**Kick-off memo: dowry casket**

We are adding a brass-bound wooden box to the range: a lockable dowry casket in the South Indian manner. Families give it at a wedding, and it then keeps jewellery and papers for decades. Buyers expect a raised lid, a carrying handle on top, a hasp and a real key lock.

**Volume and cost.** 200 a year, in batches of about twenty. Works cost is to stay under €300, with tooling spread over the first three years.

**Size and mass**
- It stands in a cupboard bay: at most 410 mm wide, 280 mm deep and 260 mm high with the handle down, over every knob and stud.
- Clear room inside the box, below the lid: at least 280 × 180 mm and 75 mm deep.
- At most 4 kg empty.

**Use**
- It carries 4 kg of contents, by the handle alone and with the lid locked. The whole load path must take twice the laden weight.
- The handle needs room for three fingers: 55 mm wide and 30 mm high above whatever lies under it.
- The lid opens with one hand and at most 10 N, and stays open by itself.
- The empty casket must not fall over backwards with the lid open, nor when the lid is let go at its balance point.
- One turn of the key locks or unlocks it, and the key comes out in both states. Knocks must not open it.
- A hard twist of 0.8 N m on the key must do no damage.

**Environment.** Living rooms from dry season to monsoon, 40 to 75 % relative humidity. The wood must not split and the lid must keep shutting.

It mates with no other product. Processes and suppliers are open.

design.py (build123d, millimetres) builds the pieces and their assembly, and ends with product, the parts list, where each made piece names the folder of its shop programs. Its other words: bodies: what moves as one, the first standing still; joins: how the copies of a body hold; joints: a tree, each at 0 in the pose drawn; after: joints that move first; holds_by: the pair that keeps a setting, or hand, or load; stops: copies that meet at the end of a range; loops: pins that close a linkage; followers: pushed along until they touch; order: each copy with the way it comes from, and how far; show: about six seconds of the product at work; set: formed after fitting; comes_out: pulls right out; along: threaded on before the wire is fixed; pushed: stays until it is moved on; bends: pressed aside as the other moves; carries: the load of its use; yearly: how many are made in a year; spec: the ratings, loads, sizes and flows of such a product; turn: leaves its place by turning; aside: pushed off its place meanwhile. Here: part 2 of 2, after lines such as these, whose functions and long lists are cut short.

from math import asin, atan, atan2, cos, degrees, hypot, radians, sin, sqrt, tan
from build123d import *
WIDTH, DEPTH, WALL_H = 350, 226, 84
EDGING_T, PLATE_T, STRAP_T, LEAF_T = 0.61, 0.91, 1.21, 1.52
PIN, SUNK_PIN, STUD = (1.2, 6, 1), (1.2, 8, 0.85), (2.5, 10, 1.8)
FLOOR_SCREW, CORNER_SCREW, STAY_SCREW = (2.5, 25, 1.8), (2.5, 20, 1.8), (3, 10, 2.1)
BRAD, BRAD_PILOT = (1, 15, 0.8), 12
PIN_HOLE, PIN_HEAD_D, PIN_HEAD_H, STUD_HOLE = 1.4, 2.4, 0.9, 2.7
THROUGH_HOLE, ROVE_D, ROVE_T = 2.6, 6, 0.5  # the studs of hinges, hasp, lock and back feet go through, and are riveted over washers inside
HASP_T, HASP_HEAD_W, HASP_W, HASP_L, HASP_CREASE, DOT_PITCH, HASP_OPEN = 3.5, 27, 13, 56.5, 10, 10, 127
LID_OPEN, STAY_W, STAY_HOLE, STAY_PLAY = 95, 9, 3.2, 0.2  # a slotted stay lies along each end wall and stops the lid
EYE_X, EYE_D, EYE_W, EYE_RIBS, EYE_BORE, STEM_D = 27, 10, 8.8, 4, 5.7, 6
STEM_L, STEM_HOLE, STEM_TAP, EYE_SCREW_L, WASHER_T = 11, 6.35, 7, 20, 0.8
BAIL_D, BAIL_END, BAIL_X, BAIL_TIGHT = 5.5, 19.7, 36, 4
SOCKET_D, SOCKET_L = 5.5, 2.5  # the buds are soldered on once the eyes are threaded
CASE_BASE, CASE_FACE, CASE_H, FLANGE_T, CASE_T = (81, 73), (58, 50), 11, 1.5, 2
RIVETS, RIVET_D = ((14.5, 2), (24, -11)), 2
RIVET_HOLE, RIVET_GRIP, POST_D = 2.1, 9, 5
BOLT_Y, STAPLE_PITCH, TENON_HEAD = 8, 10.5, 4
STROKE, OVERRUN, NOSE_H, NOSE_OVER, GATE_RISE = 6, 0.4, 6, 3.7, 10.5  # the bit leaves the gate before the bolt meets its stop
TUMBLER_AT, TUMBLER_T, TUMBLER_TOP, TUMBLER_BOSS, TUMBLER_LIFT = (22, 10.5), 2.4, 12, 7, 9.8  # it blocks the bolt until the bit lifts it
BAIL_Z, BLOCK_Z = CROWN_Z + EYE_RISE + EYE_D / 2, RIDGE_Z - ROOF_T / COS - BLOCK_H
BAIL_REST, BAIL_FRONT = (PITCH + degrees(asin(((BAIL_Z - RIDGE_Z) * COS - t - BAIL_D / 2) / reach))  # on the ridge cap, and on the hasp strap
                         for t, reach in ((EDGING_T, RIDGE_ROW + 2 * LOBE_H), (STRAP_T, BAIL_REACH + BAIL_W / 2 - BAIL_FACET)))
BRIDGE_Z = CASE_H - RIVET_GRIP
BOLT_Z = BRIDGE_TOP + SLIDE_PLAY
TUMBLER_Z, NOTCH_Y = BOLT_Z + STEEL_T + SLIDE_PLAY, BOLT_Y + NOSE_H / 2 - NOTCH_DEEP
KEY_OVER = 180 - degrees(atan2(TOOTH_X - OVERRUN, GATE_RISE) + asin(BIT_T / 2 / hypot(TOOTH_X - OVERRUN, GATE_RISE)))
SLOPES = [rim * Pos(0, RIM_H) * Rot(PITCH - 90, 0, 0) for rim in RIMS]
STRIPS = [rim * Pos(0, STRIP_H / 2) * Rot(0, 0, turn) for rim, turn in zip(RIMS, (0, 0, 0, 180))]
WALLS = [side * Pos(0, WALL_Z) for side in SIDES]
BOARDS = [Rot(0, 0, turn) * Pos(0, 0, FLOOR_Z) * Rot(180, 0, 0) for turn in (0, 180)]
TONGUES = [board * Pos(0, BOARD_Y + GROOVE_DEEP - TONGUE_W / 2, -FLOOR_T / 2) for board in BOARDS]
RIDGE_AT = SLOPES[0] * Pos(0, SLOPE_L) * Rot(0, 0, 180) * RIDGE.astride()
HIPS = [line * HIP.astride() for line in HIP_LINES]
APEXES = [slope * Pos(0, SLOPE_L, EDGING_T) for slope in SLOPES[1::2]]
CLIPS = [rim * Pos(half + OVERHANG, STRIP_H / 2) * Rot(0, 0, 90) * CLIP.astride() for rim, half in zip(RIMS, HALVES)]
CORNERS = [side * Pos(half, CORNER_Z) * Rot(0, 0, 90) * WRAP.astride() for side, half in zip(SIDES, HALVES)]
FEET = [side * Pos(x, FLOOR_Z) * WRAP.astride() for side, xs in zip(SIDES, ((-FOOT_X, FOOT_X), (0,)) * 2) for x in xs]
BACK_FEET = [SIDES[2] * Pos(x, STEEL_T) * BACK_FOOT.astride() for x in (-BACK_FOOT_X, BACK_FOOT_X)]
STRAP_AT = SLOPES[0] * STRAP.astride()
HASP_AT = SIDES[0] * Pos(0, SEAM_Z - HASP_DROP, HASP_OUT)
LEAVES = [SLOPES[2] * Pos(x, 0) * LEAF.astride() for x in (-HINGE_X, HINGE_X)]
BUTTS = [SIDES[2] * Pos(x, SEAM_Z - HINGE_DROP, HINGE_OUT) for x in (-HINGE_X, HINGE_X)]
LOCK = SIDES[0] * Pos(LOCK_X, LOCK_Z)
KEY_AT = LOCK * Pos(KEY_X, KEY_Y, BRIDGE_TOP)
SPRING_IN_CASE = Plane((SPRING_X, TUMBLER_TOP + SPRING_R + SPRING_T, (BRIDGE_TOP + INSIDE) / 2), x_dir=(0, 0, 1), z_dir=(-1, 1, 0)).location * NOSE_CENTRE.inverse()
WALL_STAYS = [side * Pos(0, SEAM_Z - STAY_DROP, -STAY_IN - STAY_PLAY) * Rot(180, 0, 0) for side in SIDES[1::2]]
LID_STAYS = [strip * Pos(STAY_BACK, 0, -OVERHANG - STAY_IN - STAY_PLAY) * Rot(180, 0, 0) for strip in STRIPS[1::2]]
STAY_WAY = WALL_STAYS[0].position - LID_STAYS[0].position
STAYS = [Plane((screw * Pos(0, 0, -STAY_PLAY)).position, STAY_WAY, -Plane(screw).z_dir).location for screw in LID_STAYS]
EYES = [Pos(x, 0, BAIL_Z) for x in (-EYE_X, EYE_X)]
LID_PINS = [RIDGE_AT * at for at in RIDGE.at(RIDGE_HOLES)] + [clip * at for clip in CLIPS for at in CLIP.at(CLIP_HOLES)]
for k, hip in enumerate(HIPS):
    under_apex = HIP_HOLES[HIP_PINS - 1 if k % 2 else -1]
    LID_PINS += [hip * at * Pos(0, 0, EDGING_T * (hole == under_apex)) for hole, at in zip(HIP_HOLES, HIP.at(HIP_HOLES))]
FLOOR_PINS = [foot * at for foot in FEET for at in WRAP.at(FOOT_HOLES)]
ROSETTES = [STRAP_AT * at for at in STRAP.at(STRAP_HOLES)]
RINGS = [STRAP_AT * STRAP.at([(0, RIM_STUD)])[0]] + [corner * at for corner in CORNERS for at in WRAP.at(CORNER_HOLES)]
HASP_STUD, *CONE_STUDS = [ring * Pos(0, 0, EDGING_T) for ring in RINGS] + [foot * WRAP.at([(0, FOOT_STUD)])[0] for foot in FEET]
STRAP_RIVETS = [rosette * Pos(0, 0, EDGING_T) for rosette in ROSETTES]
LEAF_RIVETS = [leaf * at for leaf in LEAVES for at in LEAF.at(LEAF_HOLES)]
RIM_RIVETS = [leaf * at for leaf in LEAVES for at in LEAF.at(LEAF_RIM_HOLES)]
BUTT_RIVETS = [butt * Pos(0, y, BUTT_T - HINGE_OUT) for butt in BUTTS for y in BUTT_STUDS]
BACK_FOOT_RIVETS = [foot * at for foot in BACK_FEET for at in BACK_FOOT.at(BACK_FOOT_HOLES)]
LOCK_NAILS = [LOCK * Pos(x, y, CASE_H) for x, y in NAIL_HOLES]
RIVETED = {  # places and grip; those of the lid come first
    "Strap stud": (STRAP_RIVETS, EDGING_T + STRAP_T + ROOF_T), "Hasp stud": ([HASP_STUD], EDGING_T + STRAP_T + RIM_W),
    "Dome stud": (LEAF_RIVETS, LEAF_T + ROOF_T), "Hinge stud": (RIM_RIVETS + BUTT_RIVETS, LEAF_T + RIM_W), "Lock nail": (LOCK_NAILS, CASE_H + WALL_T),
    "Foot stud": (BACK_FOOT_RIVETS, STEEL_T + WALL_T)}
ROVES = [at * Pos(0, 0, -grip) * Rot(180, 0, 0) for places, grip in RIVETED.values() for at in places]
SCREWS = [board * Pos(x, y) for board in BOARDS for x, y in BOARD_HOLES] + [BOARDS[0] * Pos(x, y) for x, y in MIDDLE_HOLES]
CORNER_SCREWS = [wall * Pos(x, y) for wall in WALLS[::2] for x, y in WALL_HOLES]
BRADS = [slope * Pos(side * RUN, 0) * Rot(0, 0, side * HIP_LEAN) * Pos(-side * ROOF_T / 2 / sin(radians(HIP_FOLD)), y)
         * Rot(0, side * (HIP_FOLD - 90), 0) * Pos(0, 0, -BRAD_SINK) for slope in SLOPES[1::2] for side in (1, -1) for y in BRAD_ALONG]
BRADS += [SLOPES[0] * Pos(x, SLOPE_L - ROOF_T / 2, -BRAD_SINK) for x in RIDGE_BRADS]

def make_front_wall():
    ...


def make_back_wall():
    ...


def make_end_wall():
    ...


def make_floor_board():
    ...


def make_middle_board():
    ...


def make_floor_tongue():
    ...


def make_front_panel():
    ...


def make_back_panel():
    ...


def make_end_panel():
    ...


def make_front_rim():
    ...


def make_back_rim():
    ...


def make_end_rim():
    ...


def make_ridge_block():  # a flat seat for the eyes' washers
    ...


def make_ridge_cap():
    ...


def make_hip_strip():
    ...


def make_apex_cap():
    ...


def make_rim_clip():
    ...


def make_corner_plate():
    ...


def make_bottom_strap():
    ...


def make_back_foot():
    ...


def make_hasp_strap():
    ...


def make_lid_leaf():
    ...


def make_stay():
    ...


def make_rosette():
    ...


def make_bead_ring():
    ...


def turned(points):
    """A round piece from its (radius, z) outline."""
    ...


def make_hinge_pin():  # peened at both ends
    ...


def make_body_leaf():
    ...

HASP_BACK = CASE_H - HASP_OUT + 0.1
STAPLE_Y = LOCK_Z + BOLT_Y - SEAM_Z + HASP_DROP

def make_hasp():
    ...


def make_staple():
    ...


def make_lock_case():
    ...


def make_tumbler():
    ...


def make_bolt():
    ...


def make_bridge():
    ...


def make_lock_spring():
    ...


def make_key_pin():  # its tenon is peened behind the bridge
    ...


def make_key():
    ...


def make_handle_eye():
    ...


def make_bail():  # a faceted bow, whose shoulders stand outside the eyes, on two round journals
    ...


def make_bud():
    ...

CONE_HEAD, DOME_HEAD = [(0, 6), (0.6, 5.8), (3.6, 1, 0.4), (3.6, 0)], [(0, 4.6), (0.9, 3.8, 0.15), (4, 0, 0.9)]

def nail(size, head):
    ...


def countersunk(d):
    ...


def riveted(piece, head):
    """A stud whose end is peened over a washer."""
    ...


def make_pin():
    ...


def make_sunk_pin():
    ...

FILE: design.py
def make_cone_stud():
    return nail(STUD, [*CONE_HEAD, (STUD[0] / 2, 0)])


def make_strap_stud():
    return riveted("Strap stud", DOME_HEAD)


def make_hasp_stud():
    return riveted("Hasp stud", CONE_HEAD)


def make_dome_stud():
    return riveted("Dome stud", DOME_HEAD)


def make_hinge_stud():
    return riveted("Hinge stud", DOME_HEAD)


def make_foot_stud():
    return riveted("Foot stud", DOME_HEAD)


def make_lock_nail():
    return riveted("Lock nail", [(0, 4.5), (3.5, 0.8, 0.7), (3.5, 0)])

def make_rove():
    return turned([(STUD_HOLE / 2, 0), (STUD_HOLE / 2, ROVE_T), (ROVE_D / 2, ROVE_T), (ROVE_D / 2, 0)])


def make_brad():
    return nail(BRAD, [(0, 0), (0.75, 0), (0.75, -0.5), (BRAD[0] / 2, -1.1)])


def make_floor_screw():
    return nail(FLOOR_SCREW, countersunk(FLOOR_SCREW[0]))


def make_corner_screw():
    return nail(CORNER_SCREW, countersunk(CORNER_SCREW[0]))


def make_eye_screw():  # M3
    return turned([(0, 2.4), (1.6, 2.4), (2.8, 1, 0.2), (2.8, 0), (1.5, 0), (1.5, -EYE_SCREW_L), (0, -EYE_SCREW_L)])


def make_washer():
    return turned([(1.6, 0), (1.6, WASHER_T), (4.5, WASHER_T), (4.5, 0)])


def make_spring_washer():  # pressed flat
    with BuildPart() as washer:
        add(turned([(1.8, 0), (1.8, WASHER_T), (3.1, WASHER_T), (3.1, 0)]))
        with Locations(Pos(3.1, 0, WASHER_T / 2) * Rot(30, 0, 0)):
            Box(3.1, 0.25, 4 * WASHER_T, mode=Mode.SUBTRACT)
    return washer.part


def make_stay_screw():
    d = STAY_SCREW[0]
    return nail(STAY_SCREW, [(0, 2.1), (d, 0.5, 0.35), (d, 0), (d / 2, 0)])


def make_rivet():
    r = RIVET_D / 2
    return turned([(0, 1.2), (1.75, 0, 0.3), (r, 0), (r, -RIVET_GRIP), (1.75, -RIVET_GRIP), (0, -RIVET_GRIP - 1.2, 0.3)])


def copies(piece, places):
    return [place * piece for place in places]


if __name__ == "__main__":
    seats = [Pos(x, 0, BLOCK_Z) * Rot(180, 0, 0) for x in (-EYE_X, EYE_X)]
    assembly = Compound(children=[
        WALLS[0] * make_front_wall(),  # Front wall-1
        WALLS[2] * make_back_wall(),  # Back wall-1
        *copies(make_end_wall(), WALLS[1::2]),  # End wall
        *copies(make_floor_board(), BOARDS),  # Floor board
        BOARDS[0] * make_middle_board(),  # Middle board-1
        *copies(make_floor_tongue(), TONGUES),  # Floor tongue
        *copies(make_floor_screw(), SCREWS),  # Floor screw
        *copies(make_corner_screw(), CORNER_SCREWS),  # Corner screw
        SLOPES[0] * make_front_panel(),  # Front panel-1
        SLOPES[2] * make_back_panel(),  # Back panel-1
        *copies(make_end_panel(), SLOPES[1::2]),  # End panel
        STRIPS[0] * make_front_rim(),  # Front rim-1
        STRIPS[2] * make_back_rim(),  # Back rim-1
        *copies(make_end_rim(), STRIPS[1::2]),  # End rim
        Pos(0, 0, BLOCK_Z) * make_ridge_block(),  # Ridge block-1
        *copies(make_brad(), BRADS),  # Brad
        RIDGE_AT * make_ridge_cap(),  # Ridge cap-1
        *copies(make_hip_strip(), HIPS),  # Hip strip
        *copies(make_apex_cap(), APEXES),  # Apex cap
        *copies(make_rim_clip(), CLIPS),  # Rim clip
        *copies(make_corner_plate(), CORNERS),  # Corner plate
        *copies(make_bottom_strap(), FEET),  # Bottom strap
        *copies(make_back_foot(), BACK_FEET),  # Back foot

        STRAP_AT * make_hasp_strap(),  # Hasp strap-1
        *copies(make_rosette(), ROSETTES),  # Rosette
        *copies(make_bead_ring(), RINGS),  # Bead ring
        *copies(make_lid_leaf(), LEAVES),  # Lid leaf
        *copies(make_body_leaf(), BUTTS),  # Body leaf
        *copies(make_hinge_pin(), [at * Rot(0, 90, 0) for at in (HASP_AT, *BUTTS)]),  # Hinge pin
        HASP_AT * make_hasp(),  # Hasp-1
        HASP_AT * Pos(0, STAPLE_Y, HASP_BACK) * Rot(90, 90, 0) * make_staple(),  # Staple-1
        LOCK * make_lock_case(),  # Lock case-1
        LOCK * Pos(0, 0, BOLT_Z) * make_bolt(),  # Bolt-1
        LOCK * Pos(0, 0, TUMBLER_Z) * make_tumbler(),  # Tumbler-1
        LOCK * SPRING_IN_CASE * make_lock_spring(),  # Lock spring-1
        LOCK * Pos(0, 0, BRIDGE_Z) * make_bridge(),  # Bridge-1
        KEY_AT * make_key_pin(),  # Key pin-1
        KEY_AT * Pos(0, 0, 0.1) * make_key(),  # Key-1
        *copies(make_rivet(), [LOCK * Pos(x, y, CASE_H) for x, y in RIVETS]),  # Rivet
        *copies(make_handle_eye(), EYES),  # Handle eye
        *copies(make_washer(), seats),  # Washer
        *copies(make_spring_washer(), [seat * Pos(0, 0, WASHER_T) for seat in seats]),  # Spring washer
        *copies(make_eye_screw(), [seat * Pos(0, 0, 2 * WASHER_T) for seat in seats]),  # Eye screw
        *copies(make_stay_screw(), WALL_STAYS + LID_STAYS),  # Stay screw
        *copies(make_stay(), STAYS),  # Stay
        Pos(0, 0, BAIL_Z) * Rot(-BAIL_REST, 0, 0) * make_bail(),  # Bail-1
        *copies(make_bud(), [Pos(side * (BAIL_END + SOCKET_L), 0, BAIL_Z) * Rot(0, -90 * side, 0) for side in (-1, 1)]),  # Bud
        *copies(make_pin(), LID_PINS),  # Pin
        *copies(make_sunk_pin(), FLOOR_PINS),  # Sunk pin

        *copies(make_cone_stud(), CONE_STUDS),  # Cone stud
        *copies(make_strap_stud(), STRAP_RIVETS),  # Strap stud
        HASP_STUD * make_hasp_stud(),  # Hasp stud-1
        *copies(make_dome_stud(), LEAF_RIVETS),  # Dome stud
        *copies(make_hinge_stud(), RIM_RIVETS + BUTT_RIVETS),  # Hinge stud
        *copies(make_lock_nail(), LOCK_NAILS),  # Lock nail
        *copies(make_foot_stud(), BACK_FOOT_RIVETS),  # Foot stud
        *copies(make_rove(), ROVES),  # Rove
    ])


def names(piece, count, first=1):
    return [f"{piece}-{first + k}" for k in range(count)]


def way(place, direction=(0, 0, 1)):
    return [round(v, 4) for v in ((place * Pos(direction)).position - place.position).normalized()]


def put(piece, places, first=1, direction=(0, 0, 1), travel=40):
    """Steps that put copies on along their own axis, those of one direction together."""
    steps = {}
    for name, place in zip(names(piece, len(places), first), places):
        steps.setdefault(tuple(way(place, direction)), []).append(name)
    return [{"put": group, "from": list(axis), "travel": travel} for axis, group in steps.items()]


def step(group, axis, travel=40):
    return {"put": group.split(", "), "from": list(axis), "travel": travel}


def made(name, material, finish):
    return {name: {"folder": name.lower().replace(" ", "_"), "material": material, "finish": finish}}


PIECES = {}
for material, finish, kinds in (
    ("rosewood", "rosewood", "Front wall, Back wall, End wall, Floor board, Middle board, Floor tongue"),
    ("rosewood", "rosewood", "Front panel, Back panel, End panel, Front rim, Back rim, End rim, Ridge block"),
    ("brass C260", "brass", "Ridge cap, Hip strip, Apex cap, Rim clip, Corner plate, Bottom strap, Hasp strap, Lid leaf, Rosette, Bead ring, Hinge pin, Staple, Stay, Back foot"),
    ("brass CC754S", "brass", "Body leaf, Hasp, Lock case, Tumbler, Handle eye, Bail"),
    ("cast steel", "blackened steel", "Key"),
    ("brass C360", "brass", "Bud"),
    ("mild steel S235", "blackened steel", "Bolt, Bridge, Key pin"),
    ("spring steel", "blackened steel", "Lock spring"),
):
    for kind in kinds.split(", "):
        PIECES |= made(kind, material, finish)
for kind in ("Hinge pin", "Staple", "Key pin"):
    PIECES[kind]["set"] = True
PIECES["Lock spring"]["flexible"] = True

LEFT, RIGHT, FRONT, BACK, BELOW, ABOVE = (-1, 0, 0), (1, 0, 0), (0, -1, 0), (0, 1, 0), (0, 0, -1), (0, 0, 1)
OVER_EDGE = (0, -1, 1)
THROUGH_STUDS = [name for piece, (places, _) in RIVETED.items() for name in names(piece, len(places))]
ON_LID, ON_CORNERS = len(ROVES) - len(BUTT_RIVETS + LOCK_NAILS + BACK_FOOT_RIVETS), len(CONE_STUDS) - len(FEET)

product = {
    "name": "Brass-bound dowry casket",
    "yearly": 200,
    "pieces": PIECES | {
        "Pin": {"bought": "brass nail 1.2 x 6, round head 2.4", "material": "brass", "finish": "brass", "grams": 0.067},
        "Sunk pin": {"bought": "brass nail 1.2 x 8, countersunk head 2.4", "material": "brass", "finish": "brass", "grams": 0.075},
        "Cone stud": {"bought": "decorative nail 2.5 x 10, cone head 7.2, nickel plated", "material": "mild steel", "finish": "bright steel", "grams": 1.4},
        "Strap stud": {"bought": "soft iron rivet 2.5 x 12, dome head 8, blackened", "material": "mild steel", "finish": "blackened steel", "grams": 1.4, "set": True},
        "Hasp stud": {"bought": "soft iron rivet 2.5 x 17, cone head 7.2, nickel plated", "material": "mild steel", "finish": "bright steel", "grams": 1.7, "set": True},
        "Dome stud": {"bought": "soft iron rivet 2.5 x 12, dome head 8, blackened", "material": "mild steel", "finish": "blackened steel", "grams": 1.4, "set": True},
        "Hinge stud": {"bought": "soft iron rivet 2.5 x 17, dome head 8, blackened", "material": "mild steel", "finish": "blackened steel", "grams": 1.6, "set": True},
        "Foot stud": {"bought": "soft iron rivet 2.5 x 17, dome head 8, blackened", "material": "mild steel", "finish": "blackened steel", "grams": 1.6, "set": True},
        "Lock nail": {"bought": "brass rivet 2.5 x 25, bud head 7", "material": "brass", "finish": "brass", "grams": 1.9, "set": True},
        "Rove": {"bought": "ISO7089 M2.5", "material": "brass", "finish": "brass"},
        "Brad": {"bought": "nail 1 x 15, lost head 1.5, steel", "material": "mild steel wire", "finish": "bright steel", "grams": 0.092},
        "Floor screw": {"bought": f"WOOD {FLOOR_SCREW[0]}x{FLOOR_SCREW[1]}", "material": "brass", "finish": "brass"},
        "Corner screw": {"bought": f"WOOD {CORNER_SCREW[0]}x{CORNER_SCREW[1]}", "material": "brass", "finish": "brass"},
        "Eye screw": {"bought": f"ISO7045 M3x{EYE_SCREW_L}", "material": "brass", "finish": "brass"},
        "Washer": {"bought": "large washer ISO7093 M3, 9 x 0.8", "material": "brass", "finish": "brass", "grams": 0.37},
        "Spring washer": {"bought": "spring lock washer M3, DIN 127 B, 3.1 x 6.2 x 0.8", "material": "zinc steel", "finish": "zinc steel", "grams": 0.114},
        "Stay screw": {"bought": "round-head wood screw DIN 96, 3 x 10, brass", "material": "brass", "finish": "brass", "grams": 0.8,
                       "threads": [{"male": True, "d": STAY_SCREW[0], "pitch": -1.35, "from": [0, 0, -STRAP_T - 2 * STAY_PLAY], "to": [0, 0, -STAY_SCREW[1]]}]},
        "Rivet": {"bought": f"RIVET {RIVET_D}x{RIVET_GRIP}", "material": "brass", "finish": "brass"},
    },
    "bodies": {
        "box": ["Front wall-1"],
        "lid": ["Front panel-1", "Back panel-1", *names("End panel", 2), "Front rim-1", "Back rim-1", *names("End rim", 2), "Ridge block-1",
                *names("Brad", len(BRADS)), "Ridge cap-1", *names("Hip strip", 4), *names("Apex cap", 2), *names("Rim clip", 4), *names("Pin", len(LID_PINS)),
                "Hasp strap-1", *names("Rosette", 2), "Bead ring-1", "Hinge pin-1", *names("Lid leaf", 2), *THROUGH_STUDS[:ON_LID], *names("Rove", ON_LID),
                *names("Handle eye", 2), *names("Washer", 2), *names("Spring washer", 2), *names("Eye screw", 2), *names("Stay screw", 2, 3)],
        "hasp": ["Hasp-1", "Staple-1"],
        "bail": ["Bail-1", *names("Bud", 2)],
        "key": ["Key-1"],
        "bolt": ["Bolt-1"],
        "tumbler": ["Tumbler-1"],
        "stay 1": ["Stay-1"],
        "stay 2": ["Stay-2"],
    },
    "joins": [
        *[[wall, end, "glue"] for wall in ("Front wall-1", "Back wall-1") for end in names("End wall", 2)],
        *[[panel, other, "glue"] for panel in ("Front panel-1", "Back panel-1") for other in (*names("End panel", 2), "Ridge block-1")],
        ["Front panel-1", "Back panel-1", "glue"], *[[f"Floor tongue-{k}", f"Floor board-{k}", "glue"] for k in (1, 2)],
        *[[f"{side} rim-{k}", f"{side} panel-{k}", "glue"] for side, k in (("Front", 1), ("Back", 1), ("End", 1), ("End", 2))],
        *[[rim, end, "glue"] for rim in ("Front rim-1", "Back rim-1") for end in names("End rim", 2)],
        *[[stud, rove, "stake"] for stud, rove in zip(THROUGH_STUDS, names("Rove", len(ROVES)))],
        ["Hinge pin-1", "Hasp strap-1", "stake"], ["Hinge pin-2", "Body leaf-1", "stake"], ["Hinge pin-3", "Body leaf-2", "stake"],
        ["Staple-1", "Hasp-1", "stake"], ["Key pin-1", "Bridge-1", "stake"], ["Bud-1", "Bail-1", "solder"], ["Bud-2", "Bail-1", "solder"],
    ],
    "joints": [
        {"name": "key", "type": "turn-slide", "on": "box", "moves": "key", "at": KEY_AT.position, "axis": BACK,
         "range": {"turn": [-KEY_OVER, 360 + KEY_OVER], "slide": [-CASE_H, 0]}, "comes_out": True, "holds_by": "hand"},  # the bolt stops it past one turn
        {"name": "bolt", "type": "slide", "on": "box", "moves": "bolt", "at": (LOCK * Pos(0, BOLT_Y, BOLT_Z)).position, "axis": RIGHT,
         "range": [-OVERRUN, STROKE + OVERRUN], "holds_by": ["Tumbler-1", "Bolt-1"]},
        {"name": "tumbler", "type": "hinge", "on": "box", "moves": "tumbler", "at": (LOCK * Pos(*TUMBLER_AT, TUMBLER_Z)).position, "axis": BACK,
         "range": [0, TUMBLER_LIFT], "holds_by": ["Lock spring-1", "Tumbler-1"]},
        {"name": "lid", "type": "hinge", "on": "box", "moves": "lid", "at": BUTTS[0].position, "axis": LEFT, "range": [0, LID_OPEN],
         "after": {"key.turn": 360, "hasp": 60}, "holds_by": "hand"},
        {"name": "hasp", "type": "hinge", "on": "lid", "moves": "hasp", "at": HASP_AT.position, "axis": LEFT, "range": [0, HASP_OPEN],
         "after": {"key.turn": 360}, "holds_by": "hand"},
        {"name": "bail", "type": "hinge", "on": "lid", "moves": "bail", "at": [0, 0, BAIL_Z], "axis": RIGHT, "range": [0, 180 + BAIL_REST + BAIL_FRONT], "holds_by": "hand"},
        *[{"name": f"stay {k}", "type": "hinge", "on": "lid", "moves": f"stay {k}", "at": stay.position, "axis": RIGHT} for k, stay in enumerate(STAYS, 1)],
    ],
    "loops": [{"between": [f"stay {k}", "box"], "type": "slot", "at": stay.position + STAY_WAY, "axis": RIGHT, "along": STAY_WAY.normalized()}
              for k, stay in enumerate(STAYS, 1)],
    "followers": [{"joint": "tumbler", "between": ["Tumbler-1", "Key-1"], "toward": -1}, {"joint": "bolt", "between": ["Bolt-1", "Key-1"], "pushed": True}],
    "bends": [["Lock spring-1", "Tumbler-1"]],
    "stops": [
        {"joint": "lid", "at": 0, "between": ["Front rim-1", "Front wall-1"]},
        *[{"joint": "lid", "at": LID_OPEN, "between": [f"Stay-{k}", f"Stay screw-{k}"]} for k in (1, 2)],
        *[{"joint": "bolt", "at": at, "between": ["Bolt-1", "Lock case-1"]} for at in (-OVERRUN, STROKE + OVERRUN)],
        {"joint": "tumbler", "at": 0, "between": ["Tumbler-1", "Bolt-1"]},
        {"joint": "tumbler", "at": TUMBLER_LIFT, "between": ["Tumbler-1", "Lock case-1"]},
        *[{"joint": "hasp", "at": 0, "between": ["Hasp-1", other]} for other in ("Lock case-1", "Hasp strap-1")],
        {"joint": "hasp", "at": HASP_OPEN, "between": ["Hasp-1", "Hasp stud-1"]},
        {"joint": "bail", "at": 0, "between": ["Bail-1", "Ridge cap-1"]},
        {"joint": "bail", "at": 180 + BAIL_REST + BAIL_FRONT, "between": ["Bail-1", "Hasp strap-1"]},
    ],
    "order": [
        step("Front wall-1", ABOVE), step("End wall-1, End wall-2", BACK), step("Back wall-1", BACK), *put("Corner screw", CORNER_SCREWS),
        *put("Corner plate", CORNERS, direction=OVER_EDGE), *put("Bead ring", RINGS[1:], 2), *put("Cone stud", CONE_STUDS[:ON_CORNERS]),
        {"group": "handle", "steps": [step("Bail-1", ABOVE), step("Handle eye-1", RIGHT, 14), step("Handle eye-2", LEFT, 14), step("Bud-1", RIGHT, 8), step("Bud-2", LEFT, 8)]},
        {"group": "roof", "steps": [  # glued and taped on a former, and pinned there
            step("Front panel-1", FRONT), step("Back panel-1", BACK), step("Ridge block-1", BELOW), step("End panel-1", RIGHT), step("End panel-2", LEFT),
            *put("Brad", BRADS), step("Front rim-1, Back rim-1", BELOW), step("End rim-1, End rim-2", BELOW),
            step("Ridge cap-1", ABOVE), *put("Hip strip", HIPS), *put("Apex cap", APEXES), *put("Rim clip", CLIPS, direction=OVER_EDGE),
            *put("Pin", LID_PINS), step("@handle", ABOVE), step("Washer-1, Washer-2", BELOW), step("Spring washer-1, Spring washer-2", BELOW),
            step("Eye screw-1, Eye screw-2", BELOW)]},
        step("@roof", ABOVE),
        *[{"group": f"hinge {k}", "steps": [step(f"Body leaf-{k}", BACK), step(f"Lid leaf-{k}", ABOVE), step(f"Hinge pin-{k + 1}", RIGHT, 50)]} for k in (1, 2)],
        step("@hinge 1", BACK), step("@hinge 2", BACK), *put("Back foot", BACK_FEET),
        {"group": "bridge", "steps": [step("Bridge-1", BACK), step("Key pin-1", FRONT)]},
        {"group": "hasp", "steps": [step("Hasp-1", FRONT), step("Staple-1", BACK), step("Hasp strap-1", ABOVE), step("Hinge pin-1", RIGHT, 50)]},
        {"group": "lock", "steps": [
            step("Lock case-1", FRONT), step("Tumbler-1", BACK), step("Bolt-1", BACK), step("Lock spring-1", BACK), step("@bridge", BACK), step("Rivet-1, Rivet-2", FRONT),
            step("@hasp", FRONT) | {"aside": {"Bolt-1": [STROKE, 0, 0]}}]},  # the key lifts the tumbler and draws the bolt for this, then throws it
        step("@lock", FRONT),  # with the hasp locked in it, so that both are in line when their holes are drilled
        *put("Rosette", ROSETTES), step("Bead ring-1", FRONT),
        *[go for piece, (places, _) in RIVETED.items() for go in put(piece, places)], *put("Rove", ROVES, travel=10),  # peened through the open bottom
        step("Stay-1", LEFT), step("Stay-2", RIGHT), *put("Stay screw", WALL_STAYS + LID_STAYS),
        {"group": "floor", "steps": [step("Middle board-1", BELOW), step("Floor tongue-1", FRONT), step("Floor tongue-2", BACK),
                                     step("Floor board-1", FRONT), step("Floor board-2", BACK)]},
        step("@floor", BELOW), *put("Floor screw", SCREWS), *put("Bottom strap", FEET, direction=OVER_EDGE), *put("Sunk pin", FLOOR_PINS),
        *put("Cone stud", CONE_STUDS[ON_CORNERS:], ON_CORNERS + 1), step("Key-1", FRONT),
    ],
    "show": [
        {"move": {"key.turn": 360}, "seconds": 1.5}, {"move": {"hasp": 60}, "seconds": 0.6}, {"move": {"lid": LID_OPEN}, "seconds": 1.4},
        {"move": {"lid": 0}, "seconds": 1.1}, {"move": {"hasp": 0}, "seconds": 0.4}, {"move": {"key.turn": 0}, "seconds": 1},
        {"move": {"bail": 90 + BAIL_REST}, "seconds": 0.6},
    ],
    "carries": [{"on": ["Floor board-1", "Floor board-2", "Middle board-1"], "newtons": 50}],
    "spec": {"size": [WIDTH, None, BAIL_Z + EYE_D / 2], "grams": 3400,
             "loads": [{"on": "Bail-1", "newtons": 200, "way": ABOVE}, {"joint": "lid", "newtons": 50}, {"joint": "key.turn", "newton_metres": 1}],
             "work": [{"drive": "key.turn", "by": "finger", "out": "bolt", "travel": STROKE}]},
}
